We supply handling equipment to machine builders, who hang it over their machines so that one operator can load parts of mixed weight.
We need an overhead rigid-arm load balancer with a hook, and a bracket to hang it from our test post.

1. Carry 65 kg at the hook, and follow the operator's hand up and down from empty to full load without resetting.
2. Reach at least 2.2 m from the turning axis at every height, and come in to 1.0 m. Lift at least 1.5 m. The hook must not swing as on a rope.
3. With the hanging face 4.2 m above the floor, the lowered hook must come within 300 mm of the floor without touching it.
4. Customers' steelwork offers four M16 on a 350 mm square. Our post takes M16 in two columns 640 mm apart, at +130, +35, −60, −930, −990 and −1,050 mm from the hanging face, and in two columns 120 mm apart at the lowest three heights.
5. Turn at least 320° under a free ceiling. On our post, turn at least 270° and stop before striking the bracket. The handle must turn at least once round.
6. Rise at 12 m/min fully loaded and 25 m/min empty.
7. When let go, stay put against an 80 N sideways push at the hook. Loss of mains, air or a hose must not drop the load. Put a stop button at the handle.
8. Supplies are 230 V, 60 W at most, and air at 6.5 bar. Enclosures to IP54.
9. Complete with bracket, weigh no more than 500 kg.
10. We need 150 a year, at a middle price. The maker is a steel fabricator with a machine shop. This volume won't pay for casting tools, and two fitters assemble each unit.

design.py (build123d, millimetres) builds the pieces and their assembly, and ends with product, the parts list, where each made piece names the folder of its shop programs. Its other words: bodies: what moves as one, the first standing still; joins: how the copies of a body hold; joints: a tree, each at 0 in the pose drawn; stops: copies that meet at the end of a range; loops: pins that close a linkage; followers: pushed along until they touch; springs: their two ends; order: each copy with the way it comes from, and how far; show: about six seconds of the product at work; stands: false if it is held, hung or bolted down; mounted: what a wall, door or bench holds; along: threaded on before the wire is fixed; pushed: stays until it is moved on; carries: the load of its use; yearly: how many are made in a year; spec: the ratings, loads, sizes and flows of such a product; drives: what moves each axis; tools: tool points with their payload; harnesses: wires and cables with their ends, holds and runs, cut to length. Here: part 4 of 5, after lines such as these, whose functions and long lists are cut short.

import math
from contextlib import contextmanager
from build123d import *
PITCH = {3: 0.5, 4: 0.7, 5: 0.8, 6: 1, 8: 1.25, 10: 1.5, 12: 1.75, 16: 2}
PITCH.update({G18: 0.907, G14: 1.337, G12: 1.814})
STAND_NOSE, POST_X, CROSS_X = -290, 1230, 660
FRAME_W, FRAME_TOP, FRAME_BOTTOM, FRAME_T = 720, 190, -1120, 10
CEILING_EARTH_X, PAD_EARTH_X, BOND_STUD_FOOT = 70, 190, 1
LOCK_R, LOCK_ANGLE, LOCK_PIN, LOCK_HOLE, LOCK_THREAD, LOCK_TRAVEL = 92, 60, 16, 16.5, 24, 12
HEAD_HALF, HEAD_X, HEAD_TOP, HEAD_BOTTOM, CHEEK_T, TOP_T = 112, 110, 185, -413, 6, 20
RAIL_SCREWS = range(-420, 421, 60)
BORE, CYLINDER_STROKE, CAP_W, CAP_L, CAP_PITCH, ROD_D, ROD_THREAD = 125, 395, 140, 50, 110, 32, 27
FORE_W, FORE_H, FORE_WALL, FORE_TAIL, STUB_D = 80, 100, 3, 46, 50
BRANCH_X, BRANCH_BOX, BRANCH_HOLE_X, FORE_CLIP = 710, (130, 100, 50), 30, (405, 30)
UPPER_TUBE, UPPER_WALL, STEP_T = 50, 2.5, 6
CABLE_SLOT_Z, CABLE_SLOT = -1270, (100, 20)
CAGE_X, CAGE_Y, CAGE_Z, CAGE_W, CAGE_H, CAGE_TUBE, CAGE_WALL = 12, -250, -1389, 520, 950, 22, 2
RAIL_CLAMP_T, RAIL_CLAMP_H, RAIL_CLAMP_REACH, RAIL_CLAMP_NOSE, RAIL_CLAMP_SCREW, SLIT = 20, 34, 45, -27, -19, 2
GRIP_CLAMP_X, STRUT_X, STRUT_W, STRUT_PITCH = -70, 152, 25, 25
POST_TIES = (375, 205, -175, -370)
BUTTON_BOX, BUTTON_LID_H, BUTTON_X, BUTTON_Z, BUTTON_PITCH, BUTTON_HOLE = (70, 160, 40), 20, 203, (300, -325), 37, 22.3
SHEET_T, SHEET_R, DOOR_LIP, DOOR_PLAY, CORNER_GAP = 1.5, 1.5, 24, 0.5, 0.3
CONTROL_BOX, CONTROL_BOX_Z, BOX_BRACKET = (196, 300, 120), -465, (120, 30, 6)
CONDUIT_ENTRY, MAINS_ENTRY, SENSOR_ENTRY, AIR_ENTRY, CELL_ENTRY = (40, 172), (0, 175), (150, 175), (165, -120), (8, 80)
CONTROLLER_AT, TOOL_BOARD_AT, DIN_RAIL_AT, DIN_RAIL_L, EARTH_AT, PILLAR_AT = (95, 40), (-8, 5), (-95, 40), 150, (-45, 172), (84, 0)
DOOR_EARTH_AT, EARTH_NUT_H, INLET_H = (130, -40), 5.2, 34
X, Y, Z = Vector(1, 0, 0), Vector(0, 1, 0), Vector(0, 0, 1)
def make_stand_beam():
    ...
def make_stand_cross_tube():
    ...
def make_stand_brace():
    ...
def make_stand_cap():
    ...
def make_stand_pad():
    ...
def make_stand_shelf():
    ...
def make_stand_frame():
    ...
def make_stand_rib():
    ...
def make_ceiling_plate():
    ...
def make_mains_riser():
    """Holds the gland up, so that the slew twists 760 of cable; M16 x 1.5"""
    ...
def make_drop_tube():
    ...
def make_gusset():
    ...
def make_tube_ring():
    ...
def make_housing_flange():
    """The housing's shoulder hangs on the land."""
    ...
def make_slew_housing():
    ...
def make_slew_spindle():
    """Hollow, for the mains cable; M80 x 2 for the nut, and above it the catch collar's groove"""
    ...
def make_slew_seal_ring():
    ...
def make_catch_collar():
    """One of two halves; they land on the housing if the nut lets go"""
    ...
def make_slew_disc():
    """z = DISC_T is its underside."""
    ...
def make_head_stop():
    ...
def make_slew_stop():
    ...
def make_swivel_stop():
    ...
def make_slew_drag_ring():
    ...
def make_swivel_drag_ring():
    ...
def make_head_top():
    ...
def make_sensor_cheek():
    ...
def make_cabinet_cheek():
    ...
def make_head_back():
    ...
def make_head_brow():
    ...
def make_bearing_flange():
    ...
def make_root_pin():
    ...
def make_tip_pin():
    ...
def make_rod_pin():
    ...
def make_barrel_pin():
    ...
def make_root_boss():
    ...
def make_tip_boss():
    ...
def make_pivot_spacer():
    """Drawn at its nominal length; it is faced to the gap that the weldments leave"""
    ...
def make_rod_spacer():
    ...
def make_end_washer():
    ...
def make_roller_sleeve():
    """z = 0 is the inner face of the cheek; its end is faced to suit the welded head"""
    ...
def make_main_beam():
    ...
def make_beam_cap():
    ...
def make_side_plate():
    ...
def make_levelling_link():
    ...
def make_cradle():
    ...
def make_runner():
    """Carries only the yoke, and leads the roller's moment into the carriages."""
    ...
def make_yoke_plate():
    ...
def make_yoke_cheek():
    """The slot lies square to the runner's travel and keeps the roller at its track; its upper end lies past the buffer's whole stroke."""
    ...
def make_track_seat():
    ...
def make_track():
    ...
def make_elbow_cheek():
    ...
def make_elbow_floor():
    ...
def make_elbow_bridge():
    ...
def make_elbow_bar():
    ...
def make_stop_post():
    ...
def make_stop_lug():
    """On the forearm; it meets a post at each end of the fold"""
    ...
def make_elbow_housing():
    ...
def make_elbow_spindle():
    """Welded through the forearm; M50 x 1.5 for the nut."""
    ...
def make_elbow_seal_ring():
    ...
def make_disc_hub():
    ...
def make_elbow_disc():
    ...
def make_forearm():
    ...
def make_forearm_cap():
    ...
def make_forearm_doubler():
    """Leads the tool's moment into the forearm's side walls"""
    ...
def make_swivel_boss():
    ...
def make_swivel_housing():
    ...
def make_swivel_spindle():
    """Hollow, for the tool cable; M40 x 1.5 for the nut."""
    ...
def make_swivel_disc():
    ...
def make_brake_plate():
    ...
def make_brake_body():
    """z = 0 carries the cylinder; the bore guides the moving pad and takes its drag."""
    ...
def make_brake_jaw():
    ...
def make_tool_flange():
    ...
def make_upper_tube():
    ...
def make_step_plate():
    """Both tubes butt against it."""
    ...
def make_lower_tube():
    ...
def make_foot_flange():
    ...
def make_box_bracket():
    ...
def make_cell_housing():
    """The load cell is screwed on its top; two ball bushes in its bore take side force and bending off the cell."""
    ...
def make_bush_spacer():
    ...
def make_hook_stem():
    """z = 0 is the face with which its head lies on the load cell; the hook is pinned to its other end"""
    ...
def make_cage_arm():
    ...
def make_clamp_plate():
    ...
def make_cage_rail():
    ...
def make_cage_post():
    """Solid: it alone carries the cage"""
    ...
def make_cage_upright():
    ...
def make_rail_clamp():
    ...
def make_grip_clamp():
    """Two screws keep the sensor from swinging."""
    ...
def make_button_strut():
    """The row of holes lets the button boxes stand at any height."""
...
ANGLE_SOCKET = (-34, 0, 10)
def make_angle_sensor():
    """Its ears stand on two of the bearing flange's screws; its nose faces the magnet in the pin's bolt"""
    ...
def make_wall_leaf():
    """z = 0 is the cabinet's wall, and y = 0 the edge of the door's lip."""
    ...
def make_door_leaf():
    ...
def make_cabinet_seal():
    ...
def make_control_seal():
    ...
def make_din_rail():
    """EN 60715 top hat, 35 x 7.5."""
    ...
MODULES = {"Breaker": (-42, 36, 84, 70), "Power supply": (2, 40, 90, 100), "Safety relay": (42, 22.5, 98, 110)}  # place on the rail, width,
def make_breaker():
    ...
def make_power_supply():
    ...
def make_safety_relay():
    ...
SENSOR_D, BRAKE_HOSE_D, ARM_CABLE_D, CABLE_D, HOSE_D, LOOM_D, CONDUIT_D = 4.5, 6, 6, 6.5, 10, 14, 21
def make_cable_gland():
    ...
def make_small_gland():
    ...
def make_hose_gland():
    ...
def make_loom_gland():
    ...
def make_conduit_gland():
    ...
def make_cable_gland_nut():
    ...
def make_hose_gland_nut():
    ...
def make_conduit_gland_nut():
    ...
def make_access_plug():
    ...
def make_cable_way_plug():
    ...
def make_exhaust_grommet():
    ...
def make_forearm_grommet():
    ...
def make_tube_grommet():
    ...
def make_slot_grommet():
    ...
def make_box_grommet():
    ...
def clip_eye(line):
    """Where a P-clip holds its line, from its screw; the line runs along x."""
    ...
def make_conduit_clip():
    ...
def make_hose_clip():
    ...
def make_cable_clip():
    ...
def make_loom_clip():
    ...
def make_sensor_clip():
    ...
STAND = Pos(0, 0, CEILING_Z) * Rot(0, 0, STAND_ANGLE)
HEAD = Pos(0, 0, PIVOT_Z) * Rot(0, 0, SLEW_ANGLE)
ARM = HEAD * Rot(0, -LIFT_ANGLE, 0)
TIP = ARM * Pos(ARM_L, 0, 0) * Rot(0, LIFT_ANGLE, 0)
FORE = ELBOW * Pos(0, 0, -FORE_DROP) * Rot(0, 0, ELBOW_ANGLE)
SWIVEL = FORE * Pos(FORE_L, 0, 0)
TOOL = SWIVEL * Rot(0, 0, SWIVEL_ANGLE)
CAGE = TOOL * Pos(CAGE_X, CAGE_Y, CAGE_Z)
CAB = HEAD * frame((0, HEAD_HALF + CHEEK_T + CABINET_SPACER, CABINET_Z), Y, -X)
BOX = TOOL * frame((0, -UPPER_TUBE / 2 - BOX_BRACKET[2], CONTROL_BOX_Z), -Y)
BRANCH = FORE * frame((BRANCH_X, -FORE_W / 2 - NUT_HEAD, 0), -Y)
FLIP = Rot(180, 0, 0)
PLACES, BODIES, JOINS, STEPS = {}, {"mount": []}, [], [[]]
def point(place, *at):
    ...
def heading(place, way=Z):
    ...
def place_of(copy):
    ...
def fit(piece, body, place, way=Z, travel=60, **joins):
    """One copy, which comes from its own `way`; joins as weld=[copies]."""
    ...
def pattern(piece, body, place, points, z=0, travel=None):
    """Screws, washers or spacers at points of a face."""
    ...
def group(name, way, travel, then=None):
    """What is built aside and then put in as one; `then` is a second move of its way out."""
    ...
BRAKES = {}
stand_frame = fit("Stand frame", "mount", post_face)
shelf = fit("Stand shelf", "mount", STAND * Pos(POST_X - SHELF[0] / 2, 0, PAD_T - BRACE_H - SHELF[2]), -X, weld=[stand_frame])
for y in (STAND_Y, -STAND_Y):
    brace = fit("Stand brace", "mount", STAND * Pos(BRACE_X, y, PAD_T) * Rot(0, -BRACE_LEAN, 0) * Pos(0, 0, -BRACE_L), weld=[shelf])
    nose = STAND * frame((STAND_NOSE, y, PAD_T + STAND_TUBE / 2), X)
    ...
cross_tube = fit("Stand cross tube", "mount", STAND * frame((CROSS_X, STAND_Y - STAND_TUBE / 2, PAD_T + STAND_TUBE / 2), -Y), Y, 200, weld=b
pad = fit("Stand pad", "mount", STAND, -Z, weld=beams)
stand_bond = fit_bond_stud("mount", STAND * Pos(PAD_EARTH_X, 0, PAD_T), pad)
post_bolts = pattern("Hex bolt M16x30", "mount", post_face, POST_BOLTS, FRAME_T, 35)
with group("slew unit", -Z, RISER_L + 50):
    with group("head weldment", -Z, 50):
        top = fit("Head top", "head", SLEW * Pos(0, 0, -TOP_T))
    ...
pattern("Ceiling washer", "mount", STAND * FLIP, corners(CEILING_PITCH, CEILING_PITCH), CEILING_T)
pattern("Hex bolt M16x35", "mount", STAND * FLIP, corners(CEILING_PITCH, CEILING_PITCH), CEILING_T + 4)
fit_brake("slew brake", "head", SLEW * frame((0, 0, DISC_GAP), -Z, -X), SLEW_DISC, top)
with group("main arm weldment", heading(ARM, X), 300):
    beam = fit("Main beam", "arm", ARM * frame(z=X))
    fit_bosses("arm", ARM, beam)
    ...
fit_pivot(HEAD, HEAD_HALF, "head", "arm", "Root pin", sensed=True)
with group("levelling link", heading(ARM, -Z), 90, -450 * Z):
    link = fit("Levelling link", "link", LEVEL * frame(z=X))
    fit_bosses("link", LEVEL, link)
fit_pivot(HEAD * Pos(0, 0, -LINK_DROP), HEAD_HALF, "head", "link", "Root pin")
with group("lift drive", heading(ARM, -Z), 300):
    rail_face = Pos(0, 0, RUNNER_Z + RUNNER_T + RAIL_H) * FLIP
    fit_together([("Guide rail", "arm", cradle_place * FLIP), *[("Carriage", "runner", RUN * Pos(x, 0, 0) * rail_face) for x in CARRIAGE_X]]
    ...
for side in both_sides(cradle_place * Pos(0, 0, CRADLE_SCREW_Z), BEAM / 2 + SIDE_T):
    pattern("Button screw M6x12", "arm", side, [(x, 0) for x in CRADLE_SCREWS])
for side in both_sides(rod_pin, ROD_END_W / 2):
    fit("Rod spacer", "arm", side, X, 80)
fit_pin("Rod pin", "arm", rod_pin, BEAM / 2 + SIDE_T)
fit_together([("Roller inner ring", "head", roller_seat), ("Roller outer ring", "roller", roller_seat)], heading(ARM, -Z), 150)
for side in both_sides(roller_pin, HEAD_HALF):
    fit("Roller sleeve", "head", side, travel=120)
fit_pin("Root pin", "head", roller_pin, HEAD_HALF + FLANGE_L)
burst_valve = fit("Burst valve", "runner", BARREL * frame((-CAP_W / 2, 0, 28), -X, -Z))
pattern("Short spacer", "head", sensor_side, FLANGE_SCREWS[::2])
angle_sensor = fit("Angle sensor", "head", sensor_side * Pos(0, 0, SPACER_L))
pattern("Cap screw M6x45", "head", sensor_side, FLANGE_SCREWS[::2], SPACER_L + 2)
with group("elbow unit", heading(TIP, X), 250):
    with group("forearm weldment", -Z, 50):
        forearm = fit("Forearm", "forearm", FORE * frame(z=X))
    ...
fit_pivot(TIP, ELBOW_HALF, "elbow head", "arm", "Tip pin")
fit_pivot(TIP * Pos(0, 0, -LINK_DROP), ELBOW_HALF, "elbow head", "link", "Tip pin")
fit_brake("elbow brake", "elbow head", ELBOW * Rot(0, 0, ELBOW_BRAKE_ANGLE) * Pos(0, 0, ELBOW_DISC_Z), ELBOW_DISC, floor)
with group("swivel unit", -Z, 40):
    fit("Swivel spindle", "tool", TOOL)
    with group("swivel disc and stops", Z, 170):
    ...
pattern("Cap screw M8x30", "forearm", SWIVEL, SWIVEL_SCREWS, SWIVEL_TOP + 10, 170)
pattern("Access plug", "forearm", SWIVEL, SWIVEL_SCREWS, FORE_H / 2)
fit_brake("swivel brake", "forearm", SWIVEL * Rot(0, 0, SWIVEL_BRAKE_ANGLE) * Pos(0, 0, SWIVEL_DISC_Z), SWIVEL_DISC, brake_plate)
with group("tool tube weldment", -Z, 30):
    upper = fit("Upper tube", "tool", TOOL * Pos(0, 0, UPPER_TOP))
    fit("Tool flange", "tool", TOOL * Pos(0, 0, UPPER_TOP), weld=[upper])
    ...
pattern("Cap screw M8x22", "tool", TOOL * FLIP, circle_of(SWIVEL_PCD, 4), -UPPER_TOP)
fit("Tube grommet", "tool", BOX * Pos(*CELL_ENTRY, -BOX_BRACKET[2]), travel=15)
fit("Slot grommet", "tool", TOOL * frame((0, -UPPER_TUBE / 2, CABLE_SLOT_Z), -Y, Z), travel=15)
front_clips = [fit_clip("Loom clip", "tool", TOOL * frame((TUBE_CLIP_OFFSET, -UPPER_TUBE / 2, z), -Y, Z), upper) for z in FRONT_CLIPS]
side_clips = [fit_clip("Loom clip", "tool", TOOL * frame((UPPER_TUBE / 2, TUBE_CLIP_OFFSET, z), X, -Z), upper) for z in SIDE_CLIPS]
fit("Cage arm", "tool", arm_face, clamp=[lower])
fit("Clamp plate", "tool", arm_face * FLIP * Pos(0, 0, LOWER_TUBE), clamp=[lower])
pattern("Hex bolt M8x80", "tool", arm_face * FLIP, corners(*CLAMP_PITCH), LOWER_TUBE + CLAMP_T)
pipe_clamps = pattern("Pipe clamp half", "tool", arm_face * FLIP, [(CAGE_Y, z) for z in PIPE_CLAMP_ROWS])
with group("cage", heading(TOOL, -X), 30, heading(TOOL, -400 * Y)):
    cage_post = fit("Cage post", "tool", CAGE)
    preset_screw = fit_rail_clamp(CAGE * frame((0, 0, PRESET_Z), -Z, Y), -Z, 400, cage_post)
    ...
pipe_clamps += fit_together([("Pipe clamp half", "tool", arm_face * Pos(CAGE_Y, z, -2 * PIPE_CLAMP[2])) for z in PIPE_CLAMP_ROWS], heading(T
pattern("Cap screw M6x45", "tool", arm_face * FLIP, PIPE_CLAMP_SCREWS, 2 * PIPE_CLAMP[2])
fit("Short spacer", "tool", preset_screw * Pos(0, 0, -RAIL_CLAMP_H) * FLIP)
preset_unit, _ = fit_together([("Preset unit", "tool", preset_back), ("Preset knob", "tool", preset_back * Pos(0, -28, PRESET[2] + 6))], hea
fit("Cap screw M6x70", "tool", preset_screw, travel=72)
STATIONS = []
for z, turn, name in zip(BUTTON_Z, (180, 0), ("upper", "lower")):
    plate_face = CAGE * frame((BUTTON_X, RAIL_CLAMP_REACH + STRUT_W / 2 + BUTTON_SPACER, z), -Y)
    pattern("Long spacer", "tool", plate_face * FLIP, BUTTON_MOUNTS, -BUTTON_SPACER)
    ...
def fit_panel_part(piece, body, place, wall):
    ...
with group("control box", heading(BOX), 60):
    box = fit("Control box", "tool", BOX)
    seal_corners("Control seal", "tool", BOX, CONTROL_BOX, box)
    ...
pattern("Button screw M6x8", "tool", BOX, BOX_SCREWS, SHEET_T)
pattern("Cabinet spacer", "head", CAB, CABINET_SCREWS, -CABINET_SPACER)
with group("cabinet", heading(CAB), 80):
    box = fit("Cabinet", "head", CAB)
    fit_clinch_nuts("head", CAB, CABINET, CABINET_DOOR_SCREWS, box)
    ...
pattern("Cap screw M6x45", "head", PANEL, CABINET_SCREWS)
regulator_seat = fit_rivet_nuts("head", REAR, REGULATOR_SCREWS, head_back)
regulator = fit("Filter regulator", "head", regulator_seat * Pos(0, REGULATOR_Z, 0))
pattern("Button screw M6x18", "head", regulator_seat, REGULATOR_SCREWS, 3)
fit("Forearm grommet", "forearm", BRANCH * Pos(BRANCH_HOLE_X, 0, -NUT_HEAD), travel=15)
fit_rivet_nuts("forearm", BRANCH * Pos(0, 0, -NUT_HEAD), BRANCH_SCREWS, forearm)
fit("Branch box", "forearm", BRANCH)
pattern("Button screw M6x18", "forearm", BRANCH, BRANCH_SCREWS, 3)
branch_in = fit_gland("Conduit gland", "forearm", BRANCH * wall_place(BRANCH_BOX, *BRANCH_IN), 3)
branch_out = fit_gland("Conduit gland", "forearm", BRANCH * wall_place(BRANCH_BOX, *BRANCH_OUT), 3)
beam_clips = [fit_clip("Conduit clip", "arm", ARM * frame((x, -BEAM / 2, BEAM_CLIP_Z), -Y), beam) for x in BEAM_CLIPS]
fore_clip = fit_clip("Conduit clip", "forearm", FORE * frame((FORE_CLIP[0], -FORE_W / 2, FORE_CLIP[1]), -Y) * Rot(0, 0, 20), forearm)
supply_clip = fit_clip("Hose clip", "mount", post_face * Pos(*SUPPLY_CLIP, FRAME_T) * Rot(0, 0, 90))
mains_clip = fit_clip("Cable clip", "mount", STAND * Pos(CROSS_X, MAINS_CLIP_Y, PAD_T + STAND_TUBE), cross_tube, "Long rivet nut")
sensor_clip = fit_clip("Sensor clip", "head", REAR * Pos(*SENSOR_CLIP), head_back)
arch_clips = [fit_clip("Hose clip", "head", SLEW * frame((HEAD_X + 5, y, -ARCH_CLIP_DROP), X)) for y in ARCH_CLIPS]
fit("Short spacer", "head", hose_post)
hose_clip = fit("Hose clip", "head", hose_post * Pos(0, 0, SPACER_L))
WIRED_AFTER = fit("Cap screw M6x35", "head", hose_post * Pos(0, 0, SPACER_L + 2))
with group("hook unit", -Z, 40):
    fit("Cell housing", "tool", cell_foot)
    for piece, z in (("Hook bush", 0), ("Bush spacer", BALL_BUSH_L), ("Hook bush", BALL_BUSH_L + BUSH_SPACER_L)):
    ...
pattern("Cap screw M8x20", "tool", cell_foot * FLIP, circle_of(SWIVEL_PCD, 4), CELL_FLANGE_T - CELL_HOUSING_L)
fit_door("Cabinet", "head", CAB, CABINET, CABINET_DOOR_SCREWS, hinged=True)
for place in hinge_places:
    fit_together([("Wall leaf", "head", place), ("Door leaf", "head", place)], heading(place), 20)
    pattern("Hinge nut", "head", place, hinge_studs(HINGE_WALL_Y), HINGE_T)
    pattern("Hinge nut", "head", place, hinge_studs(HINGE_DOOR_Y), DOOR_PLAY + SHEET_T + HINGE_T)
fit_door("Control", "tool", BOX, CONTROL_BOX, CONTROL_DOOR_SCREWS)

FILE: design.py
fit("Button screw M6x12", "tool", BOX * Pos(*PILLAR_AT, PILLAR_L + 2 * SHEET_T))
fit("Cable way plug", "forearm", SWIVEL * Pos(0, 0, FORE_H / 2), travel=20)
fit("Branch lid", "forearm", BRANCH * Pos(0, 0, BRANCH_BOX[2]))
pattern("Button screw M4x12", "forearm", BRANCH, BRANCH_LID_SCREWS, BRANCH_BOX[2] + 4)
for station in STATIONS:
    face = station["base"] * Pos(0, 0, BUTTON_BOX[2] + BUTTON_LID_H)
    with group(station["name"] + " button lid", heading(face), 40):
        fit("Button lid", "tool", face * FLIP)
        station["buttons"] = [fit_panel_part("Stop button" if (station["name"], k) == ("lower", 1) else "Push button", "tool", face * Pos(0, k * BUTTON_PITCH, 0), 3) for k in (1, 0, -1)]
    pattern("Cap screw M4x16", "tool", face, BUTTON_BOX_SCREWS, -14, 35)


# Wiring. The boards' sockets: what each serves, its place and its nets from pin 1 on

STOP_NETS, RESET_NETS = ["STOP11", "STOP12", "STOP21", "STOP22"], ["RESET1", "RESET2"]
ARM_NETS = ["+24V", "GND", "CANH", "CANL", *STOP_NETS, *RESET_NETS]
CONTROLLER_SOCKETS = {
    "J1": ("Supply", (-53, 32), ["+24V_IN", "GND"]),
    "J2": ("Safety relay", (-26, 32), ["+24V", "GND", *STOP_NETS, "+24V", "+24V_SAFE", *RESET_NETS]),
    "J3": ("Arm", (16, 32), ARM_NETS),
    "J4": ("Angle sensor", (47, 32), ["+5V", "ANGLE", "GND"]),
    "J5": ("Pressure sensor", (-50, -32), ["+5V", "PRESSURE", "GND"]),
    "J6": ("Bleed valve", (-32, -32), ["+24V_SAFE", "BLEED"]),
    "J7": ("Shut-off valve", (-12, -32), ["+24V_SAFE", "SHUT_A", "+24V_SAFE", "SHUT_B"]),
    "J8": ("Proportional valve", (11, -32), ["+24V_SAFE", "SET", "GND", "ACTUAL"]),
    "J9": ("Brake valve", (31, -32), ["+24V_SAFE", "BRAKE"]),
}
CAGE_NETS = {"upper grip": ["+5V", "GRIP_A", "GND"], "lower grip": ["+5V", "GRIP_B", "GND"], "preset": ["+5V", "DIAL", "GND", "PRESET"],
             **{f"key{k}": [f"KEY{k}", "GND"] for k in range(1, 5)}, "stop": STOP_NETS, "reset": RESET_NETS, "photocell": ["+24V", "HAND", "GND"]}
TOOL_SOCKETS = {
    "J1": ("Arm", (-15, 30), ARM_NETS),
    "J2": ("Cage", (42, -24), sum(CAGE_NETS.values(), [])),
    "J3": ("Load cell", (45, 32), ["+5V", "CELL_N", "CELL_P", "GND"]),
}
M8_COLOURS, SENSOR_PINS, COIL_PINS = ("brown", "white", "blue", "black"), (1, 4, 3), (4, 3)  # IEC 61076-2-104
HARNESSES = []


def end(copy, by, at, out, row=None, **more):
    place = place_of(copy)
    return {"on": copy, "by": by, "at": point(place, *at), "out": heading(place, out), **({"row": heading(place, row)} if row else {}), **more}


def hose_end(fitting_copy):
    return end(fitting_copy, "fitting", (0, 0, FITTING_H), Z)


def earth_ring(stud, out):
    return end(stud, "ring M6", (0, 0, SHEET_T + EARTH_NUT_H), out, Z)


def bond_ring(stud, out):
    return end(stud, "ring M6", (0, 0, BOND_STUD_FOOT), out, Z)


def socket(reference, board_copy="Controller board-1", **more):
    return {"board": board_copy, "ref": reference, "keyed": "coding pins", **more}


def terminals(module, side, pitch=10, tiers=1):
    """Pairs of terminals, in tiers one above the other."""
    _, _, height, depth = MODULES[module]
    copy = module + "-1"
    spots = [(x, side * height / 2, depth / 2 + (k - (tiers - 1) / 2) * pitch) for k in range(tiers) for x in (-pitch / 2, pitch / 2)]
    return end(copy, "ferrule", (0, side * height / 2, depth / 2), side * Y, X, pins={str(k): point(place_of(copy), *at) for k, at in enumerate(spots, 1)})


def in_gland(copy):
    return {"by": copy, "at": point(place_of(copy), 0, 0, 8), "along": heading(place_of(copy))}


def in_clip(copy, line):
    return {"by": copy, "at": point(place_of(copy), *clip_eye(line)), "along": heading(place_of(copy), X)}


def tie(copy, place, at):
    return {"tie": copy, "at": point(place, *at), "along": heading(place)}


def breakout(place, at, along):
    return {"at": point(place, *at), "along": heading(place, along.normalized())}


def led(place, *points):
    return [point(place, *at) for at in points]


def hose(d, colour, start, to):
    return {"kind": f"{colour} PU hose {d}x{6.5 if d == HOSE_D else 4}", "d": d, "from": start, "to": to}


def cable(kind, d, start, to, nets, amps, colours=None, pins=None):
    pins = pins or range(1, len(nets) + 1)
    colours = colours or [M8_COLOURS[pin - 1] for pin in pins]
    return {"kind": kind, "d": d, "from": start, "to": to, "cores": [[net, str(k), str(pin), colour, amps] for k, (net, pin, colour) in enumerate(zip(nets, pins, colours), 1)]}


def wires(start, to, nets, size, colours, amps, first=1, pins=None):
    pins = pins or range(1, len(nets) + 1)
    return [[net, f"{start}.{first + k}", f"{to}.{pin}", f"{size} {colour}", amps] for k, (net, pin, colour) in enumerate(zip(nets, pins, colours))]


def harness(name, ends, runs, **words):
    HARNESSES.append({"name": name, "after": WIRED_AFTER, "ends": ends, "runs": runs, **words})


def earth_lead(name, start, to, length, points):
    harness(name, {"a": start, "b": to}, [["a", length, *points, "b"]], wires=wires("a", "b", ["PE"], "2.5 mm2 flex", ["green-yellow"], 0))


def panel_wires(name, start, to, way, nets, colours, amps):
    """Single wires in the cabinet; way: their length and the points that they are bent along."""
    harness(name, {"a": start, "b": to}, [{"via": ["a", way[0], *led(CAB, *way[1:]), "b"], "cover": "ties", "dressed": True}],
            wires=wires("a", "b", nets, "0.75 mm2", colours, amps))


def block_cable(reference, to, way, pins=None, amps=0.2):
    """From the controller board to a unit on the valve block."""
    name, _, nets = CONTROLLER_SOCKETS[reference]
    harness(name, {"board": socket(reference), "unit": {**to, "keyed": "cable lengths and labels"}}, [["board", way[0], *led(CAB, *way[1:]), "unit"]],
            cables=[cable(f"{len(nets)}x0.25 cable", SENSOR_D, "board", "unit", nets, amps, pins=pins)])


# Mains twists down the slew axis; its glands are tightened with the slew at the middle of its travel
LIVE = ("brown", "blue")
harness("Mains",
        {"line": {"by": "open", "at": point(STAND, POST_X + FRAME_T, 0, FRAME_TOP + 8), "out": heading(STAND, -X)},
         "jacket": {"by": "strip", "body": "head", "at": point(CAB, *MAINS_ENTRY, 40), "along": heading(CAB)},
         "switch": end(isolator, "ferrule", (0, 6, -ISOLATOR_DEPTH), -Z, X, pitch=8),
         "earth": earth_ring(earth_studs["mains"], -X)},
        [["line", 590, "clip", 735, *led(STAND, (200, 0, 250), (45, 0, 280)), "ceiling", 980, *led(HEAD, (0, 0, 450), (0, 0, 190), (0, 30, 115)), "gland", 49, "jacket"],
         {"via": ["jacket", 207, *led(CAB, (-15, 175, 100), (-100, 150, 105)), "switch"], "dressed": True},
         {"via": ["jacket", 245, *led(CAB, (-15, 178, 65), (-125, 175, 55), (-125, 172, 15)), "earth"], "dressed": True}],
        holds={"clip": in_clip(mains_clip, CABLE_D), "ceiling": in_gland(mains_top), "gland": in_gland(mains_gland)},
        cables=[cable("3x0.75 robot cable", CABLE_D, "line", "jacket", ["L", "N", "PE"], 0.9, (*LIVE, "green-yellow"))],
        wires=wires("jacket", "switch", ["L", "N"], "0.75 mm2", LIVE, 0.9) + wires("jacket", "earth", ["PE"], "0.75 mm2", ["green-yellow"], 0, 3))
# Earth goes on from the cabinet to its door and to the head, across the slew bearings to the ceiling plate, and to the stand
earth_lead("Door earth", earth_ring(earth_studs["wall"], -X), earth_ring(earth_studs["door"], Y), 220, led(CAB, (188, -30, 105), (160, -62, 130), (132, -20, 158)))
earth_lead("Head earth", earth_ring(earth_studs["outside"], -Y), bond_ring(head_bonds[0], -Y), 210, led(HEAD, (-195, 120, -105), (-130, 75, -120)))
earth_lead("Slew earth", bond_ring(head_bonds[1], -X), bond_ring(ceiling_bonds[1], Y), 795,
           led(HEAD, (-70, 15, 105), (-22, 0, 150), (-15, 0, 300), (-15, 0, 480)) + led(STAND, (-40, 45, -70), (-68, 60, -15)))
earth_lead("Stand earth", bond_ring(ceiling_bonds[0], X), bond_ring(stand_bond, -X), 115, led(STAND, (125, 0, 30)))
panel_wires("Switched mains", end(isolator, "ferrule", (0, -6, -ISOLATOR_DEPTH), -Z, X, pitch=8), terminals("Breaker", 1, 18),
            (108, (-135, 133, 100), (-137, 115, 45)), ["L1", "N1"], LIVE, 0.9)
panel_wires("Fused mains", terminals("Breaker", -1, 18), terminals("Power supply", -1), (83, (-132, -30, 37), (-98, -32, 48)), ["L2", "N2"], LIVE, 0.9)
panel_wires("24 V", socket("J1"), terminals("Power supply", 1), (194, (40, 80, 55), (0, 122, 50), (-85, 120, 50)), CONTROLLER_SOCKETS["J1"][2], ("red", "black"), 0.8)
panel_wires("Safety relay", socket("J2"), terminals("Safety relay", 1, tiers=5), (188, (65, 75, 65), (20, 115, 80), (-40, 128, 68)), CONTROLLER_SOCKETS["J2"][2],
            ("red", "black", "white", "white", "grey", "grey", "red", "orange", "violet", "violet"), 0.4)
block_cable("J5", end("Pressure sensor-1", "M8 4", PRESSURE_SOCKET, Z), (285, (30, -5, 110), (-40, -75, 155)), SENSOR_PINS, 0.01)
for reference, pins, way in (("J6", COIL_PINS, (190, (45, 0, 80), (-30, -18, 72))), ("J7", None, (170, (65, -2, 70), (0, -18, 66))),
                             ("J8", None, (155, (90, -2, 72), (35, -20, 66))), ("J9", COIL_PINS, (135, (112, -2, 68), (65, -22, 64)))):
    block_cable(reference, end(CONTROLLER_SOCKETS[reference][0] + "-1", "M8 4", VALVE_SOCKET, Y), way, pins)
harness("Angle sensor", {"board": socket("J4", fitted_in_place=True), "sensor": end(angle_sensor, "M8 4", ANGLE_SOCKET, -X)},
        [["board", 210, *led(CAB, (143, 95, 80), (149, 160, 65)), "gland", 165, *led(HEAD, (-135, 60, 68)), "clip", 225, *led(HEAD, (-135, -90, 25), (-120, -150, 8)), "sensor"]],
        holds={"gland": in_gland(sensor_gland), "clip": in_clip(sensor_clip, SENSOR_D)},
        cables=[cable("3x0.25 cable", SENSOR_D, "board", "sensor", CONTROLLER_SOCKETS["J4"][2], 0.02, pins=SENSOR_PINS)])

harness("Air supply",
        {"line": {"by": "open", "at": point(STAND, POST_X + FRAME_T, 3, -330), "out": heading(STAND, -X)}, "regulator": end(regulator, "fitting", REGULATOR_IN, -Y)},
        [["line", 185, "clip", 1805, *led(STAND, (1080, 0, -780), (830, 0, -1040), (500, 0, -1220), (240, -10, -1180)), "regulator"]],
        holds={"clip": in_clip(supply_clip, HOSE_D)},
        cables=[hose(HOSE_D, "blue", "line", "regulator")])
harness("Filtered air", {"regulator": end(regulator, "fitting", REGULATOR_OUT, -X), "block": hose_end(air_inlet)},
        [["regulator", 94, "gland", 255, *led(CAB, (160, -120, 100), (118, -120, 134)), "block"]],
        holds={"gland": in_gland(air_gland)}, cables=[hose(HOSE_D, "blue", "regulator", "block")])
harness("Lift hose", {"block": hose_end(air_outlet), "cylinder": end(burst_valve, "fitting", BURST_INLET, X)},
        [["block", 66, "gland", 600, *led(HEAD, (290, 195, -130), (258, 170, 45), (178, 100, 148)), "arch 1", 70.5, "arch 2", 305, *led(HEAD, (118, -120, 100)),
          "clip", 424, *led(HEAD, (24, -166, -230), (34, -168, -362)), "cylinder"]],
        holds={"gland": in_gland(lift_gland), **{f"arch {k}": in_clip(clip, HOSE_D) for k, clip in enumerate(arch_clips, 1)}, "clip": in_clip(hose_clip, HOSE_D)},
        cables=[hose(HOSE_D, "black", "block", "cylinder")])
brake_outlets = [end("Brake valve-1", "fitting", at, Z) for at in BRAKE_OUTLETS]
harness("Slew brake hose", {"valve": brake_outlets[2], "brake": hose_end(BRAKES["slew brake"]["port"])},
        [["valve", 365, *led(CAB, (80, -110, 152), (120, 50, 125)), "gland", 555, *led(HEAD, (-290, 190, 55), (-290, -50, 125), (-235, -118, 148)), "brake"]],
        holds={"gland": in_gland(brake_gland)}, cables=[hose(BRAKE_HOSE_D, "black", "valve", "brake")])

# The arm's conduit ends in the branch box; the tool cable plugs on there, goes through the swivel and twists down the tube
CONDUIT, LOOM = {"cover": "conduit 16"}, {"cover": "conduit 10"}


def arm_cable(start, to):
    colours = ("white", "brown", "green", "yellow", "grey", "pink", "blue", "red", "black", "violet")  # DIN 47100
    return cable("10x0.14 screened twisted-pair robot cable", ARM_CABLE_D, start, to, ARM_NETS, 0.15, colours)


def branch_plug(out, mates):
    return {"by": "Micro-Fit 2x5", "body": "forearm", "at": point(BRANCH, -20, 2, 29), "out": heading(BRANCH, out), "row": heading(BRANCH, Y), "mates": mates, "fitted_in_place": True}


harness("Arm",
        {"controller": socket("J3", fitted_in_place=True), "plug": branch_plug(-X, "Tool cable.plug"),
         "valve 1": brake_outlets[0], "valve 2": brake_outlets[1],
         "elbow": hose_end(BRAKES["elbow brake"]["port"]), "swivel": hose_end(BRAKES["swivel brake"]["port"])},
        [["controller", 245, *led(CAB, (95, 90, 90), (55, 150, 80)), "cabinet"],
         ["valve 1", 405, *led(CAB, (44, -70, 142), (40, 120, 115)), "cabinet"],
         ["valve 2", 435, *led(CAB, (36, -75, 153), (32, 125, 125)), "cabinet"],
         {"via": ["cabinet", 605, *led(HEAD, (-52, 30, 95), (-10, -68, 78)), *led(ARM, (130, -78, 25)), "beam 1", 521, "beam 2", 441, "beam 3",
                  1230, *led(TIP, (-95, -68, 10), (-65, -70, -170), (63, -75, -368), (290, -10, -505)), *led(FORE, (195, -56, -107)), "forearm", 229, "branch in"], **CONDUIT},
         ["beam 3", 805, *led(TIP, (-30, -66, 60), (80, -68, -55), (180, -70, -155), (345, -85, -176)), "elbow"],
         ["branch in", 140, "branch out"],
         {"via": ["branch out", 166, "conduit end"], **CONDUIT},
         ["conduit end", 66, "swivel"],
         ["branch in", 44, "plug"]],
        holds={"cabinet": in_gland(cabinet_conduit), **{f"beam {k}": in_clip(clip, CONDUIT_D) for k, clip in enumerate(beam_clips, 1)},
               "forearm": in_clip(fore_clip, CONDUIT_D), "branch in": in_gland(branch_in), "branch out": in_gland(branch_out),
               "conduit end": breakout(FORE, (810, -102, -188), Vector(3, -1, -1.3))},
        cables=[arm_cable("controller", "plug"), hose(BRAKE_HOSE_D, "blue", "valve 1", "elbow"), hose(BRAKE_HOSE_D, "blue", "valve 2", "swivel")])
harness("Tool cable", {"plug": branch_plug(X, "Arm.plug"), "tool": socket("J1", "Tool board-1", fitted_in_place=True)},
        [["plug", 2090, *led(BRANCH, (12, 3, 26), (BRANCH_HOLE_X, 0, -2)), *led(SWIVEL, (-150, 8, 10), (-50, 0, 15), (0, 0, -60)),
          *led(TOOL, (0, 0, -280), (0, 5, CABLE_SLOT_Z + 110), (0, -UPPER_TUBE / 2, CABLE_SLOT_Z), (0, -85, CABLE_SLOT_Z - 50), (0, -135, CABLE_SLOT_Z + 20)),
          "tube 2"],
         {"via": ["tube 2", 211, "tube 1", 238, "box"], **LOOM},
         ["box", 250, *led(BOX, (-12, -50, 70), (-22, 10, 85)), "tool"]],
        holds={**{f"tube {k}": in_clip(clip, LOOM_D) for k, clip in enumerate(front_clips, 1)}, "box": in_gland(tool_gland)},
        cables=[arm_cable("plug", "tool")])

# The load cell's cable is let down the tube from the control box, and gets its plug at the open foot
CELL_EXIT_Z = CONTROL_BOX_Z + CELL_ENTRY[1]
harness("Load cell", {"board": socket("J3", "Tool board-1", fitted_in_place=True), "cell": end(load_cell, "M8 4", CELL_SOCKET, Z, fitted_in_place=True)},
        [["board", 190, *led(BOX, (25, 57, 95)), "grommet", 1525, *led(TOOL, (14, 12, CELL_EXIT_Z - 50), (15, 15, -1400)), "cell"]],
        holds={"grommet": {"by": box_grommet, "at": point(place_of(box_grommet)), "along": heading(BOX)}},
        cables=[cable("4x0.14 screened cable", SENSOR_D, "board", "cell", TOOL_SOCKETS["J3"][2], 0.02, ("red", "white", "green", "black"))])

SLEEVE = {"cover": "sleeve"}
BUTTON_NAMES = [("key1", "key2", "key3"), ("stop", "reset", "key4")]
cage_ends = {"board": socket("J2", "Tool board-1", fitted_in_place=True), "preset": end(preset_unit, "M8 4", PRESET_SOCKET, Y),
             "photocell": end(photocell, "M8 4", PHOTOCELL_SOCKET, X, keyed="numbered sleeves"),
             **{name: end(sensor, "M8 4", GRIP_SOCKET_AT, Z, exit=heading(CAGE, X), keyed="numbered sleeves") for name, sensor in zip(("upper grip", "lower grip"), grip_sensors)}}
cage_runs = [["board", 170, *led(BOX, (34, -45, 60)), "box"],
             {"via": ["box", 270, "tube 1", 156, "tube 2", 605, *led(TOOL, (16, -65, -1340), (12, -180, -1510)), "post 3"], **LOOM},
             {"via": ["tube 2", 385, *led(CAGE, (22, 190, 220), (12, 70, 155)), "post 2", 172, "post 1"], **SLEEVE},
             {"via": ["post 1", 115, *led(CAGE, (-18, 24, 402)), "upper grip"], **SLEEVE},
             {"via": ["post 1", 280, *led(CAGE, (4, 40, 430), (-50, 55, 478)), "photocell"], **SLEEVE},
             {"via": ["tube 2", 290, *led(TOOL, (5, -90, -1100), (-58, -175, -1085)), "preset"], **SLEEVE},
             {"via": ["post 3", 197, "post 4", 120, *led(CAGE, (-18, 24, -400)), "lower grip"], **SLEEVE},
             {"via": ["post 3", 360, *led(CAGE, (45, 55, -235), (120, 65, -150)), "strut", 240, "upper"], **SLEEVE},
             {"via": ["post 3", 330, *led(CAGE, (50, 70, -225), (165, 88, -165)), "lower"], **SLEEVE}]
cage_wires = []
for name, nets in CAGE_NETS.items():
    pins = SENSOR_PINS if len(nets) == 3 else range(1, len(nets) + 1)
    cage_wires += wires("board", name, nets, "AWG26", [M8_COLOURS[pin - 1] for pin in pins], 0.05, len(cage_wires) + 1, pins)
for station, names in zip(STATIONS, BUTTON_NAMES):
    for k, (name, button) in enumerate(zip(names, station["buttons"])):
        cage_ends[name] = end(button, f"JST XH {len(CAGE_NETS[name])}", (0, 0, -BUTTON_DEPTH), -Z, X, keyed="numbered sleeves", fitted_in_place=True)
        cage_runs.append([station["name"], 105 + k * BUTTON_PITCH, *led(station["base"], (20 * (-1) ** k, 40, 14), (14 * (-1) ** k, (1 - k) * BUTTON_PITCH - 12, 10)), name])
harness("Cage", cage_ends, cage_runs, wires=cage_wires,
        holds={"box": in_gland(cage_gland), **{f"tube {k}": in_clip(clip, LOOM_D) for k, clip in enumerate(side_clips, 1)},
               **{f"post {k}": tie(cage_post, CAGE, (0, (CAGE_TUBE + (LOOM_D if k == 3 else SENSOR_D)) / 2 + 0.5, z)) for k, z in enumerate(POST_TIES, 1)},
               "strut": tie(strut, CAGE, (STRUT_X, RAIL_CLAMP_REACH + STRUT_W / 2 + 3, -15)),
               **{station["name"]: in_gland(station["gland"]) for station in STATIONS}})


def copies(name, piece):
    return [place * piece for place in PLACES[name]]


if __name__ == "__main__":
    assembly = Compound(children=[
        *copies("Stand frame", make_stand_frame()),  # Stand frame
        *copies("Stand shelf", make_stand_shelf()),  # Stand shelf
        *copies("Stand brace", make_stand_brace()),  # Stand brace
        *copies("Stand beam", make_stand_beam()),  # Stand beam
        *copies("Stand cap", make_stand_cap()),  # Stand cap
        *copies("Stand rib", make_stand_rib()),  # Stand rib
        *copies("Stand cross tube", make_stand_cross_tube()),  # Stand cross tube
        *copies("Stand pad", make_stand_pad()),  # Stand pad
        *copies("Bond stud", make_bond_stud()),  # Bond stud
        *copies("Head top", make_head_top()),  # Head top
        *copies("Sensor cheek", make_sensor_cheek()),  # Sensor cheek
        *copies("Cabinet cheek", make_cabinet_cheek()),  # Cabinet cheek
        *copies("Head back", make_head_back()),  # Head back
        *copies("Head brow", make_head_brow()),  # Head brow
        *copies("Head stop", make_head_stop()),  # Head stop
        *copies("Slew spindle", make_slew_spindle()),  # Slew spindle
        *copies("Slew drag ring", make_slew_drag_ring()),  # Slew drag ring
        *copies("Lock body", make_lock_body()),  # Lock body
        *copies("Lock pin", make_lock_pin()),  # Lock pin
        *copies("Slew housing", make_slew_housing()),  # Slew housing
        *copies("Housing flange", make_housing_flange()),  # Housing flange
        *copies("Slew bearing outer ring", make_slew_bearing_outer_ring()),  # Slew bearing outer ring
        *copies("Slew bearing inner ring", make_slew_bearing_inner_ring()),  # Slew bearing inner ring
        *copies("Slew seal", make_slew_seal()),  # Slew seal
        *copies("Slew disc", make_slew_disc()),  # Slew disc
        *copies("Slew stop", make_slew_stop()),  # Slew stop
        *copies("Slew seal ring", make_slew_seal_ring()),  # Slew seal ring
        *copies("Slew nut", make_slew_nut()),  # Slew nut
        *copies("Catch collar", make_catch_collar()),  # Catch collar
        *copies("Ceiling plate", make_ceiling_plate()),  # Ceiling plate
        *copies("Drop tube", make_drop_tube()),  # Drop tube
        *copies("Tube ring", make_tube_ring()),  # Tube ring
        *copies("Gusset", make_gusset()),  # Gusset
        *copies("Mains riser", make_mains_riser()),  # Mains riser
        *copies("Cable gland", make_cable_gland()),  # Cable gland
        *copies("Ceiling washer", make_ceiling_washer()),  # Ceiling washer
        *copies("Brake cylinder", make_brake_cylinder()),  # Brake cylinder
        *copies("Brake piston", make_brake_piston()),  # Brake piston
        *copies("Brake pad", make_brake_pad()),  # Brake pad
        *copies("Brake body", make_brake_body()),  # Brake body
        *copies("Brake jaw", make_brake_jaw()),  # Brake jaw
        *copies("Pad nut", make_pad_nut()),  # Pad nut
        *copies("Guide bush", make_guide_bush()),  # Guide bush
        *copies("Return spring", make_return_spring()),  # Return spring
        *copies("Guide screw", make_guide_screw()),  # Guide screw
        *copies("Brake fitting", make_brake_fitting()),  # Brake fitting
        *copies("Main beam", make_main_beam()),  # Main beam
        *copies("Root boss", make_root_boss()),  # Root boss
        *copies("Tip boss", make_tip_boss()),  # Tip boss
        *copies("Beam cap", make_beam_cap()),  # Beam cap
        *copies("Side plate", make_side_plate()),  # Side plate
        *copies("Pivot spacer", make_pivot_spacer()),  # Pivot spacer
        *copies("Bearing flange", make_bearing_flange()),  # Bearing flange
        *copies("Pivot outer ring", make_pivot_outer_ring()),  # Pivot outer ring
        *copies("Pivot inner ring", make_pivot_inner_ring()),  # Pivot inner ring
        *copies("Root pin", make_root_pin()),  # Root pin
        *copies("End washer", make_end_washer()),  # End washer
        *copies("Pin lock washer", make_pin_lock_washer()),  # Pin lock washer
        *copies("Magnet bolt", make_magnet_bolt()),  # Magnet bolt
        *copies("Levelling link", make_levelling_link()),  # Levelling link
        *copies("Guide rail", make_guide_rail()),  # Guide rail
        *copies("Carriage", make_carriage()),  # Carriage
        *copies("Runner", make_runner()),  # Runner
        *copies("Yoke plate", make_yoke_plate()),  # Yoke plate
        *copies("Yoke cheek", make_yoke_cheek()),  # Yoke cheek
        *copies("Track seat", make_track_seat()),  # Track seat
        *copies("Track", make_track()),  # Track
        *copies("Cylinder barrel", make_cylinder_barrel()),  # Cylinder barrel
        *copies("Piston rod", make_piston_rod()),  # Piston rod
        *copies("Barrel eye", make_barrel_eye()),  # Barrel eye
        *copies("Barrel pin", make_barrel_pin()),  # Barrel pin
        *copies("Lift buffer", make_lift_buffer()),  # Lift buffer
        *copies("Buffer washer", make_buffer_washer()),  # Buffer washer
        *copies("Rod nut", make_rod_nut()),  # Rod nut
        *copies("Rod end", make_rod_end()),  # Rod end
        *copies("Vent filter", make_vent_filter()),  # Vent filter
        *copies("Cradle", make_cradle()),  # Cradle

        *copies("Cradle nut", make_cradle_nut()),  # Cradle nut
        *copies("Rod spacer", make_rod_spacer()),  # Rod spacer
        *copies("Rod pin", make_rod_pin()),  # Rod pin
        *copies("Roller inner ring", make_roller_inner_ring()),  # Roller inner ring
        *copies("Roller outer ring", make_roller_outer_ring()),  # Roller outer ring
        *copies("Roller sleeve", make_roller_sleeve()),  # Roller sleeve
        *copies("Burst valve", make_burst_valve()),  # Burst valve
        *copies("Short spacer", make_short_spacer()),  # Short spacer
        *copies("Angle sensor", make_angle_sensor()),  # Angle sensor
        *copies("Forearm", make_forearm()),  # Forearm
        *copies("Elbow spindle", make_elbow_spindle()),  # Elbow spindle
        *copies("Disc hub", make_disc_hub()),  # Disc hub
        *copies("Stop lug", make_stop_lug()),  # Stop lug
        *copies("Forearm doubler", make_forearm_doubler()),  # Forearm doubler
        *copies("Swivel boss", make_swivel_boss()),  # Swivel boss
        *copies("Forearm cap", make_forearm_cap()),  # Forearm cap
        *copies("Elbow disc", make_elbow_disc()),  # Elbow disc
        *copies("Elbow floor", make_elbow_floor()),  # Elbow floor
        *copies("Elbow housing", make_elbow_housing()),  # Elbow housing
        *copies("Elbow bridge", make_elbow_bridge()),  # Elbow bridge
        *copies("Elbow cheek", make_elbow_cheek()),  # Elbow cheek
        *copies("Elbow bar", make_elbow_bar()),  # Elbow bar
        *copies("Stop post", make_stop_post()),  # Stop post
        *copies("Stop tyre", make_stop_tyre()),  # Stop tyre
        *copies("Elbow bearing outer ring", make_elbow_bearing_outer_ring()),  # Elbow bearing outer ring
        *copies("Elbow bearing inner ring", make_elbow_bearing_inner_ring()),  # Elbow bearing inner ring
        *copies("Elbow seal", make_elbow_seal()),  # Elbow seal
        *copies("Elbow seal ring", make_elbow_seal_ring()),  # Elbow seal ring
        *copies("Elbow nut", make_elbow_nut()),  # Elbow nut
        *copies("Spindle cap", make_spindle_cap()),  # Spindle cap
        *copies("Tip pin", make_tip_pin()),  # Tip pin
        *copies("Swivel spindle", make_swivel_spindle()),  # Swivel spindle
        *copies("Swivel disc", make_swivel_disc()),  # Swivel disc
        *copies("Swivel stop", make_swivel_stop()),  # Swivel stop
        *copies("Swivel drag ring", make_swivel_drag_ring()),  # Swivel drag ring
        *copies("Swivel housing", make_swivel_housing()),  # Swivel housing
        *copies("Swivel outer ring", make_swivel_outer_ring()),  # Swivel outer ring
        *copies("Swivel inner ring", make_swivel_inner_ring()),  # Swivel inner ring
        *copies("Brake plate", make_brake_plate()),  # Brake plate
        *copies("Swivel nut", make_swivel_nut()),  # Swivel nut
        *copies("Access plug", make_access_plug()),  # Access plug
        *copies("Cable way plug", make_cable_way_plug()),  # Cable way plug
        *copies("Upper tube", make_upper_tube()),  # Upper tube
        *copies("Tool flange", make_tool_flange()),  # Tool flange
        *copies("Step plate", make_step_plate()),  # Step plate
        *copies("Lower tube", make_lower_tube()),  # Lower tube
        *copies("Foot flange", make_foot_flange()),  # Foot flange
        *copies("Box bracket", make_box_bracket()),  # Box bracket
        *copies("Tube grommet", make_tube_grommet()),  # Tube grommet
        *copies("Slot grommet", make_slot_grommet()),  # Slot grommet
        *copies("Rivet nut", make_rivet_nut()),  # Rivet nut
        *copies("Loom clip", make_loom_clip()),  # Loom clip
        *copies("Cell housing", make_cell_housing()),  # Cell housing
        *copies("Hook bush", make_hook_bush()),  # Hook bush
        *copies("Bush spacer", make_bush_spacer()),  # Bush spacer
        *copies("Load cell", make_load_cell()),  # Load cell
        *copies("Hook stem", make_hook_stem()),  # Hook stem
        *copies("Hook swivel", make_hook_swivel()),  # Hook swivel
        *copies("Hook", make_hook()),  # Hook
        *copies("Clevis pin", make_clevis_pin()),  # Clevis pin
        *copies("Split pin", make_split_pin()),  # Split pin
        *copies("Washer", make_washer()),  # Washer
        *copies("Cage arm", make_cage_arm()),  # Cage arm
        *copies("Clamp plate", make_clamp_plate()),  # Clamp plate
        *copies("Pipe clamp half", make_pipe_clamp_half()),  # Pipe clamp half
        *copies("Cage post", make_cage_post()),  # Cage post
        *copies("Rail clamp", make_rail_clamp()),  # Rail clamp
        *copies("Grip clamp", make_grip_clamp()),  # Grip clamp
        *copies("Tee fitting", make_tee_fitting()),  # Tee fitting
        *copies("Cage rail", make_cage_rail()),  # Cage rail
        *copies("Button strut", make_button_strut()),  # Button strut
        *copies("Grip bar", make_grip_bar()),  # Grip bar
        *copies("Grip sensor", make_grip_sensor()),  # Grip sensor
        *copies("Spring pin", make_spring_pin_pin()),  # Spring pin
        *copies("Photocell arm", make_photocell_arm()),  # Photocell arm
        *copies("Photocell", make_photocell()),  # Photocell
        *copies("Set screw", make_set_screw()),  # Set screw
        *copies("Cage upright", make_cage_upright()),  # Cage upright
        *copies("Tube plug", make_tube_plug()),  # Tube plug
        *copies("Preset unit", make_preset_unit()),  # Preset unit
        *copies("Preset knob", make_preset_knob()),  # Preset knob
        *copies("Long spacer", make_long_spacer()),  # Long spacer
        *copies("Button plate", make_button_plate()),  # Button plate
        *copies("Button box", make_button_box()),  # Button box
        *copies("Small gland", make_small_gland()),  # Small gland
        *copies("Cable gland nut", make_cable_gland_nut()),  # Cable gland nut
        *copies("Control box", make_control_box()),  # Control box
        *copies("Control seal", make_control_seal()),  # Control seal
        *copies("Clinch nut", make_clinch_nut()),  # Clinch nut
        *copies("Lip washer", make_lip_washer()),  # Lip washer
        *copies("Clinch standoff", make_clinch_standoff()),  # Clinch standoff
        *copies("Door pillar", make_door_pillar()),  # Door pillar
        *copies("Box grommet", make_box_grommet()),  # Box grommet
        *copies("Tool board", make_tool_board()),  # Tool board
        *copies("Loom gland", make_loom_gland()),  # Loom gland
        *copies("Hose gland nut", make_hose_gland_nut()),  # Hose gland nut
        *copies("Vent plug", make_vent_plug()),  # Vent plug
        *copies("Button nut", make_button_nut()),  # Button nut
        *copies("Cabinet", make_cabinet()),  # Cabinet
        *copies("Cabinet spacer", make_cabinet_spacer()),  # Cabinet spacer
        *copies("Cabinet seal", make_cabinet_seal()),  # Cabinet seal
        *copies("Hinge stud", make_hinge_stud()),  # Hinge stud
        *copies("Wall leaf", make_wall_leaf()),  # Wall leaf
        *copies("Door leaf", make_door_leaf()),  # Door leaf
        *copies("Hinge nut", make_hinge_nut()),  # Hinge nut
        *copies("Earth stud", make_earth_stud()),  # Earth stud
        *copies("Earth nut", make_earth_nut()),  # Earth nut
        *copies("Conduit gland", make_conduit_gland()),  # Conduit gland
        *copies("Conduit gland nut", make_conduit_gland_nut()),  # Conduit gland nut
        *copies("Hose gland", make_hose_gland()),  # Hose gland
        *copies("Mounting plate", make_mounting_plate()),  # Mounting plate
        *copies("Manifold", make_manifold()),  # Manifold
        *copies("Manifold plug", make_manifold_plug()),  # Manifold plug
        *copies("Exhaust grommet", make_exhaust_grommet()),  # Exhaust grommet
        *copies("Exhaust pipe", make_exhaust_pipe()),  # Exhaust pipe
        *copies("Silencer", make_silencer()),  # Silencer
        *copies("Check valve", make_check_valve()),  # Check valve
        *copies("Manifold fitting", make_manifold_fitting()),  # Manifold fitting
        *copies("Pressure sensor", make_pressure_sensor()),  # Pressure sensor
        *copies("Brake valve", make_brake_valve()),  # Brake valve
        *copies("Proportional valve", make_proportional_valve()),  # Proportional valve
        *copies("Shut-off valve", make_shut_off_valve()),  # Shut-off valve
        *copies("Bleed valve", make_bleed_valve()),  # Bleed valve
        *copies("DIN rail", make_din_rail()),  # DIN rail
        *copies("Breaker", make_breaker()),  # Breaker
        *copies("Power supply", make_power_supply()),  # Power supply
        *copies("Safety relay", make_safety_relay()),  # Safety relay
        *copies("Board standoff", make_board_standoff()),  # Board standoff
        *copies("Controller board", make_controller_board()),  # Controller board
        *copies("Isolator", make_isolator()),  # Isolator
        *copies("Filter regulator", make_filter_regulator()),  # Filter regulator
        *copies("Forearm grommet", make_forearm_grommet()),  # Forearm grommet
        *copies("Branch box", make_branch_box()),  # Branch box
        *copies("Conduit clip", make_conduit_clip()),  # Conduit clip
        *copies("Hose clip", make_hose_clip()),  # Hose clip
        *copies("Long rivet nut", make_long_rivet_nut()),  # Long rivet nut
        *copies("Cable clip", make_cable_clip()),  # Cable clip
        *copies("Sensor clip", make_sensor_clip()),  # Sensor clip
        *copies("Cabinet door", make_cabinet_door()),  # Cabinet door
        *copies("Cabinet gasket", make_cabinet_gasket()),  # Cabinet gasket
        *copies("Control door", make_control_door()),  # Control door
        *copies("Control gasket", make_control_gasket()),  # Control gasket
        *copies("Branch lid", make_branch_lid()),  # Branch lid
        *copies("Button lid", make_button_lid()),  # Button lid
        *copies("Push button", make_push_button()),  # Push button
        *copies("Stop button", make_stop_button()),  # Stop button
        *copies("Button screw M3x6", make_button_screw(3, 6)),  # Button screw M3x6
        *copies("Button screw M3x8", make_button_screw(3, 8)),  # Button screw M3x8
        *copies("Button screw M4x6", make_button_screw(4, 6)),  # Button screw M4x6
        *copies("Button screw M4x8", make_button_screw(4, 8)),  # Button screw M4x8
        *copies("Button screw M4x12", make_button_screw(4, 12)),  # Button screw M4x12
        *copies("Button screw M5x10", make_button_screw(5, 10)),  # Button screw M5x10
        *copies("Button screw M6x8", make_button_screw(6, 8)),  # Button screw M6x8
        *copies("Button screw M6x12", make_button_screw(6, 12)),  # Button screw M6x12
        *copies("Button screw M6x18", make_button_screw(6, 18)),  # Button screw M6x18
        *copies("Button screw M6x20", make_button_screw(6, 20)),  # Button screw M6x20
        *copies("Cap screw M3x20", make_cap_screw(3, 20)),  # Cap screw M3x20
        *copies("Cap screw M4x16", make_cap_screw(4, 16)),  # Cap screw M4x16
        *copies("Cap screw M4x40", make_cap_screw(4, 40)),  # Cap screw M4x40
        *copies("Cap screw M4x45", make_cap_screw(4, 45)),  # Cap screw M4x45
        *copies("Cap screw M4x50", make_cap_screw(4, 50)),  # Cap screw M4x50
        *copies("Cap screw M5x30", make_cap_screw(5, 30)),  # Cap screw M5x30
        *copies("Cap screw M6x18", make_cap_screw(6, 18)),  # Cap screw M6x18
        *copies("Cap screw M6x30", make_cap_screw(6, 30)),  # Cap screw M6x30
        *copies("Cap screw M6x35", make_cap_screw(6, 35)),  # Cap screw M6x35
        *copies("Cap screw M6x45", make_cap_screw(6, 45)),  # Cap screw M6x45
        *copies("Cap screw M6x50", make_cap_screw(6, 50)),  # Cap screw M6x50
        *copies("Cap screw M6x70", make_cap_screw(6, 70)),  # Cap screw M6x70
        *copies("Cap screw M6x80", make_cap_screw(6, 80)),  # Cap screw M6x80
        *copies("Cap screw M8x20", make_cap_screw(8, 20)),  # Cap screw M8x20
        *copies("Cap screw M8x22", make_cap_screw(8, 22)),  # Cap screw M8x22
        *copies("Cap screw M8x30", make_cap_screw(8, 30)),  # Cap screw M8x30
        *copies("Cap screw M8x50", make_cap_screw(8, 50)),  # Cap screw M8x50
        *copies("Cap screw M8x60", make_cap_screw(8, 60)),  # Cap screw M8x60
        *copies("Cap screw M12x25", make_cap_screw(12, 25)),  # Cap screw M12x25
        *copies("Cap screw M12x30", make_cap_screw(12, 30)),  # Cap screw M12x30
        *copies("Cap screw M12x35", make_cap_screw(12, 35)),  # Cap screw M12x35
        *copies("Countersunk screw M6x12", make_countersunk_screw(6, 12)),  # Countersunk screw M6x12
        *copies("Countersunk screw M6x16", make_countersunk_screw(6, 16)),  # Countersunk screw M6x16
        *copies("Countersunk screw M6x20", make_countersunk_screw(6, 20)),  # Countersunk screw M6x20
        *copies("Countersunk screw M8x16", make_countersunk_screw(8, 16)),  # Countersunk screw M8x16
        *copies("Hex bolt M8x80", make_hex_bolt(8, 80)),  # Hex bolt M8x80
        *copies("Hex bolt M10x20", make_hex_bolt(10, 20)),  # Hex bolt M10x20
        *copies("Hex bolt M16x30", make_hex_bolt(16, 30)),  # Hex bolt M16x30
        *copies("Hex bolt M16x35", make_hex_bolt(16, 35)),  # Hex bolt M16x35
    ])

# Pieces

GREEN, YELLOW, RED, GREY = "#4cc42c paint", "#e6ee2e paint", "#c8200e paint", "#dcdde4 paint"
S235, S355, ALUMINIUM = "mild steel S235", "structural steel S355", "aluminium 6061-T6"
MADE = [
    (S235, RED, ["Stand beam", "Stand cross tube", "Stand brace", "Stand cap", "Stand rib", "Stand pad", "Stand shelf", "Stand frame"]),
    (S355, GREEN, ["Ceiling plate", "Mains riser", "Drop tube", "Gusset", "Tube ring", "Housing flange", "Slew housing", "Head top", "Sensor cheek", "Cabinet cheek", "Head back",
                   "Head brow", "Head stop", "Main beam", "Beam cap", "Side plate", "Levelling link", "Root boss", "Tip boss", "Elbow cheek", "Elbow floor",
                   "Elbow bridge", "Elbow bar", "Stop lug", "Elbow housing", "Elbow spindle", "Disc hub", "Forearm", "Forearm cap", "Forearm doubler", "Swivel boss"]),
    (S235, GREEN, ["Cradle"]),
    (S355, YELLOW, ["Tool flange", "Upper tube", "Step plate", "Lower tube", "Foot flange", "Box bracket", "Cage arm", "Clamp plate"]),
    (S355, "zinc steel", ["Catch collar", "Slew drag ring", "Swivel drag ring", "End washer", "Pivot spacer", "Rod spacer", "Roller sleeve", "Yoke plate", "Yoke cheek",
                          "Track seat", "Brake plate", "Slew stop", "Swivel stop", "Stop post"]),
    (S355, "blackened steel", ["Slew disc", "Elbow disc", "Swivel disc"]),
    ("steel C45", "blackened steel", ["Slew spindle", "Slew seal ring", "Elbow seal ring"]),
    ("steel C45", YELLOW, ["Swivel spindle"]),
    ("steel C45", "ground steel", ["Hook stem"]),
    ("alloy steel 42CrMo4", "blackened steel", ["Root pin", "Tip pin", "Rod pin", "Barrel pin"]),
    ("tool steel O1", "ground steel", ["Track"]),
    (ALUMINIUM, "anodised aluminium", ["Bearing flange", "Runner", "Swivel housing", "Brake body", "Brake jaw", "Cell housing", "Cage post", "Rail clamp", "Button strut",
                                       "Grip bar", "Grip clamp", "Manifold"]),
    (ALUMINIUM, "aluminium", ["Bush spacer"]),
    ("aluminium 5052-H32", "aluminium", ["Mounting plate", "Button plate"]),
    ("aluminium 5052-H32", GREY, ["Control box", "Control door"]),
    ("stainless steel 304", "stainless steel", ["Cage rail", "Cage upright", "Photocell arm"]),
    ("steel DC01", GREY, ["Cabinet", "Cabinet door"]),
    ("foam", "black foam", ["Cabinet gasket", "Control gasket"]),
    ("FR4", "green", ["Controller board", "Tool board"]),
]
STANDARDS = {"Cap screw": "ISO4762", "Button screw": "ISO7380", "Countersunk screw": "ISO10642", "Hex bolt": "ISO4017"}


def thread(d, start, way, length, male=False, pitch=None):
    return {"male": male, "d": d, "pitch": pitch or PITCH[d], "from": list(start), "to": list(Vector(start) + way * length)}


def stud(d, length, pitch=None):
    return [thread(d, (0, 0, 0), -Z, length, True, pitch)]


def tapped(d, z0, z1, at=((0, 0),), pitch=None):
    return [thread(d, (x, y, z0), Z, z1 - z0, False, pitch) for x, y in at]


def bought(name, material, finish, grams, threads=()):
    return {"bought": name, "material": material, "finish": finish, "grams": grams, **({"threads": list(threads)} if threads else {})}


def bearing(name, parts):
    return {piece: bought(name, "bearing steel 100Cr6", "ground steel", grams) for piece, grams in parts.items()}


LIFT_CYLINDER = f"low-friction air cylinder ISO 15552, {BORE} x {CYLINDER_STROKE}, with guide band and rod wiper, 7980 N at 6.5 bar"
BRAKE_CYLINDER = "spring-applied brake air cylinder 63, tandem, 1900 N, released at 4.5 bar"
BALL_GUIDE = "profile rail 15, 880 long, tapped from below, with two ball carriages of 11.4 kN"
PRESET_UNIT = "balance preset unit 5 V with load dial and 10 k potentiometer, IP54"
SLEW_LOCK = "index plunger M24x2, pin 16, travel 12, with rest position"
SWIVEL_HOOK = "forged swivel hook with latch and ball thrust bearing, 500 kg, socket 16 for a pin 8"
DOOR_HINGE = "die-cast surface hinge 40 x 44, leaves offset by 2"
BOUGHT = {
    **{name: {"bought": f"{STANDARDS[name.rpartition(' ')[0]]} {name.rpartition(' ')[2]}"} for name in PLACES if name.rpartition(" ")[0] in STANDARDS},
    "Set screw": {"bought": "ISO4026 M6x6"},
    "Washer": {"bought": "ISO7089 M8"},
    "Hinge nut": {"bought": "ISO4032 M4"},
    "Hinge stud": {"bought": "STUD M4x10"},
    "Pad nut": {"bought": "ISO4035 M10"},
    "Earth nut": {"bought": "ISO4032 M6"},
    "Earth stud": {"bought": "STUD M6x16"},
    "Clinch nut": {"bought": "CLINCH M4"},
    "Cradle nut": {"bought": "CLINCH M6"},
    "Clinch standoff": {"bought": "STANDOFF M3x10"},
    "Rivet nut": bought("blind rivet nut M6, flat head, sheet 0.5-3, steel", "steel", "zinc steel", 4.3, tapped(6, -7.5, -14)),
    "Long rivet nut": bought("blind rivet nut M6, flat head, sheet 3-5.5, steel", "steel", "zinc steel", 4.7, tapped(6, -10, -16.5)),
    "Ceiling washer": bought("hardened washer EN 14399-6, 17 x 30 x 4", "steel", "zinc steel", 15),
    "Pin lock washer": bought("wedge lock washer pair 10.7 x 16.6 x 2.5", "steel", "zinc steel", 2.3),
    "Buffer washer": bought("pin washer 32.2 x 60 x 5", "steel", "zinc steel", 79),
    "Lip washer": bought("self-adhesive rubber washer 4.3 x 12 x 0.6", "rubber EPDM", "black rubber", 0.1),
    "Magnet bolt": bought("hexagon bolt M10 x 20 with position magnet", "steel", "zinc steel", 23, stud(10, 20)),
    "Board standoff": bought("hexagon standoff M3 x 10, male and female", "brass", "brass", 2, stud(3, 5) + tapped(3, 10, 3)),
    "Door pillar": bought("hexagon pillar, M6 at both ends, cut to length", "aluminium", "aluminium", 26, tapped(6, 0, 14) + tapped(6, PILLAR_L, PILLAR_L - 14)),
    "Short spacer": bought("spacer sleeve 6.4 x 12 x 25", "steel", "zinc steel", 16),
    "Long spacer": bought("spacer sleeve 6.4 x 12 x 45", "steel", "zinc steel", 29),
    "Cabinet spacer": bought("spacer sleeve 6.4 x 12 x 30", "steel", "zinc steel", 19),
    "Bond stud": bought("weld stud M6 x 16, ISO 13918 PT, steel 4.8, copper plated", S235, "copper plated steel", 3, [thread(6, (0, 0, 2), Z, 14, True)]),
    "Guide screw": bought("shoulder screw 10 x 20, M8, ISO 7379, 12.9", "alloy steel 12.9", "blackened steel", 27, [thread(8, (0, 0, -2.8), -Z, 10.2, True)]),
    "Guide bush": bought("sintered bronze bush 10 x 14 x 16", "sintered bronze", "bronze", 8),
    "Return spring": bought("crest-to-crest wave spring 10.6 x 14, free length 8, 20 N at 4, solid at 1.5", "stainless spring steel 301", "stainless steel", 0.7),
    "Spring pin": bought("slotted spring pin ISO 8752 5 x 28, heavy duty, 17.54 kN", "spring steel", "blackened steel", 2.567),
    "Clevis pin": bought("clevis pin ISO2341 B 8 x 40, 2 mm cross hole, zinc-plated", "free-cutting steel", "zinc steel", 19),
    "Split pin": {**bought("opened split pin ISO1234 2 x 16, in 8 mm pin, zinc-plated steel", "mild steel", "zinc steel", 0.4), "flexible": True},
    "Lock body": bought(SLEW_LOCK, "steel", "zinc steel", 80, stud(LOCK_THREAD, TOP_T - 1, 2)),
    "Lock pin": bought(SLEW_LOCK, "steel", "blackened steel", 90),
    "Spindle cap": bought("push-on end cap 25 x 28", "TPE", "white plastic", 5),
    "Wall leaf": bought(DOOR_HINGE, "zinc", "black paint", 24),
    "Door leaf": bought(DOOR_HINGE, "zinc", "black paint", 16),
    "Cabinet seal": bought("bead of neutral-cure silicone sealant, 165 long", "silicone", "grey rubber", 6),
    "Control seal": bought("bead of neutral-cure silicone sealant, 117 long", "silicone", "grey rubber", 4),
    "Stop tyre": bought("rubber buffer ring 24 x 32 x 14, 90 Shore A", "rubber", "grey rubber", 5),
    "Lift buffer": bought("polyurethane rubber buffer tube 32 x 60, 90 Shore A, cut to length", "rubber", "grey rubber", 105),
    **bearing("taper roller bearing 30216, 80 x 140 x 28.25", {"Slew bearing outer ring": 528, "Slew bearing inner ring": 1072}),
    **bearing("taper roller bearing 30210, 50 x 90 x 21.75", {"Elbow bearing outer ring": 178, "Elbow bearing inner ring": 362}),
    **bearing("sealed maximum-capacity ball bearing 206 with filling slots, 30 x 62 x 16, C0 16.3 kN", {"Pivot outer ring": 150, "Pivot inner ring": 65}),
    **bearing("sealed angular-contact ball bearing 7008-2RS, 40 x 68 x 15", {"Swivel outer ring": 125, "Swivel inner ring": 65}),
    **bearing("track roller bearing NUTR30, 30 x 62 x 29", {"Roller outer ring": 350, "Roller inner ring": 120}),
    "Guide rail": bought(BALL_GUIDE, "bearing steel 100Cr6", "ground steel", 1150, tapped(5, 0, 9, [(x, 0) for x in RAIL_SCREWS])),
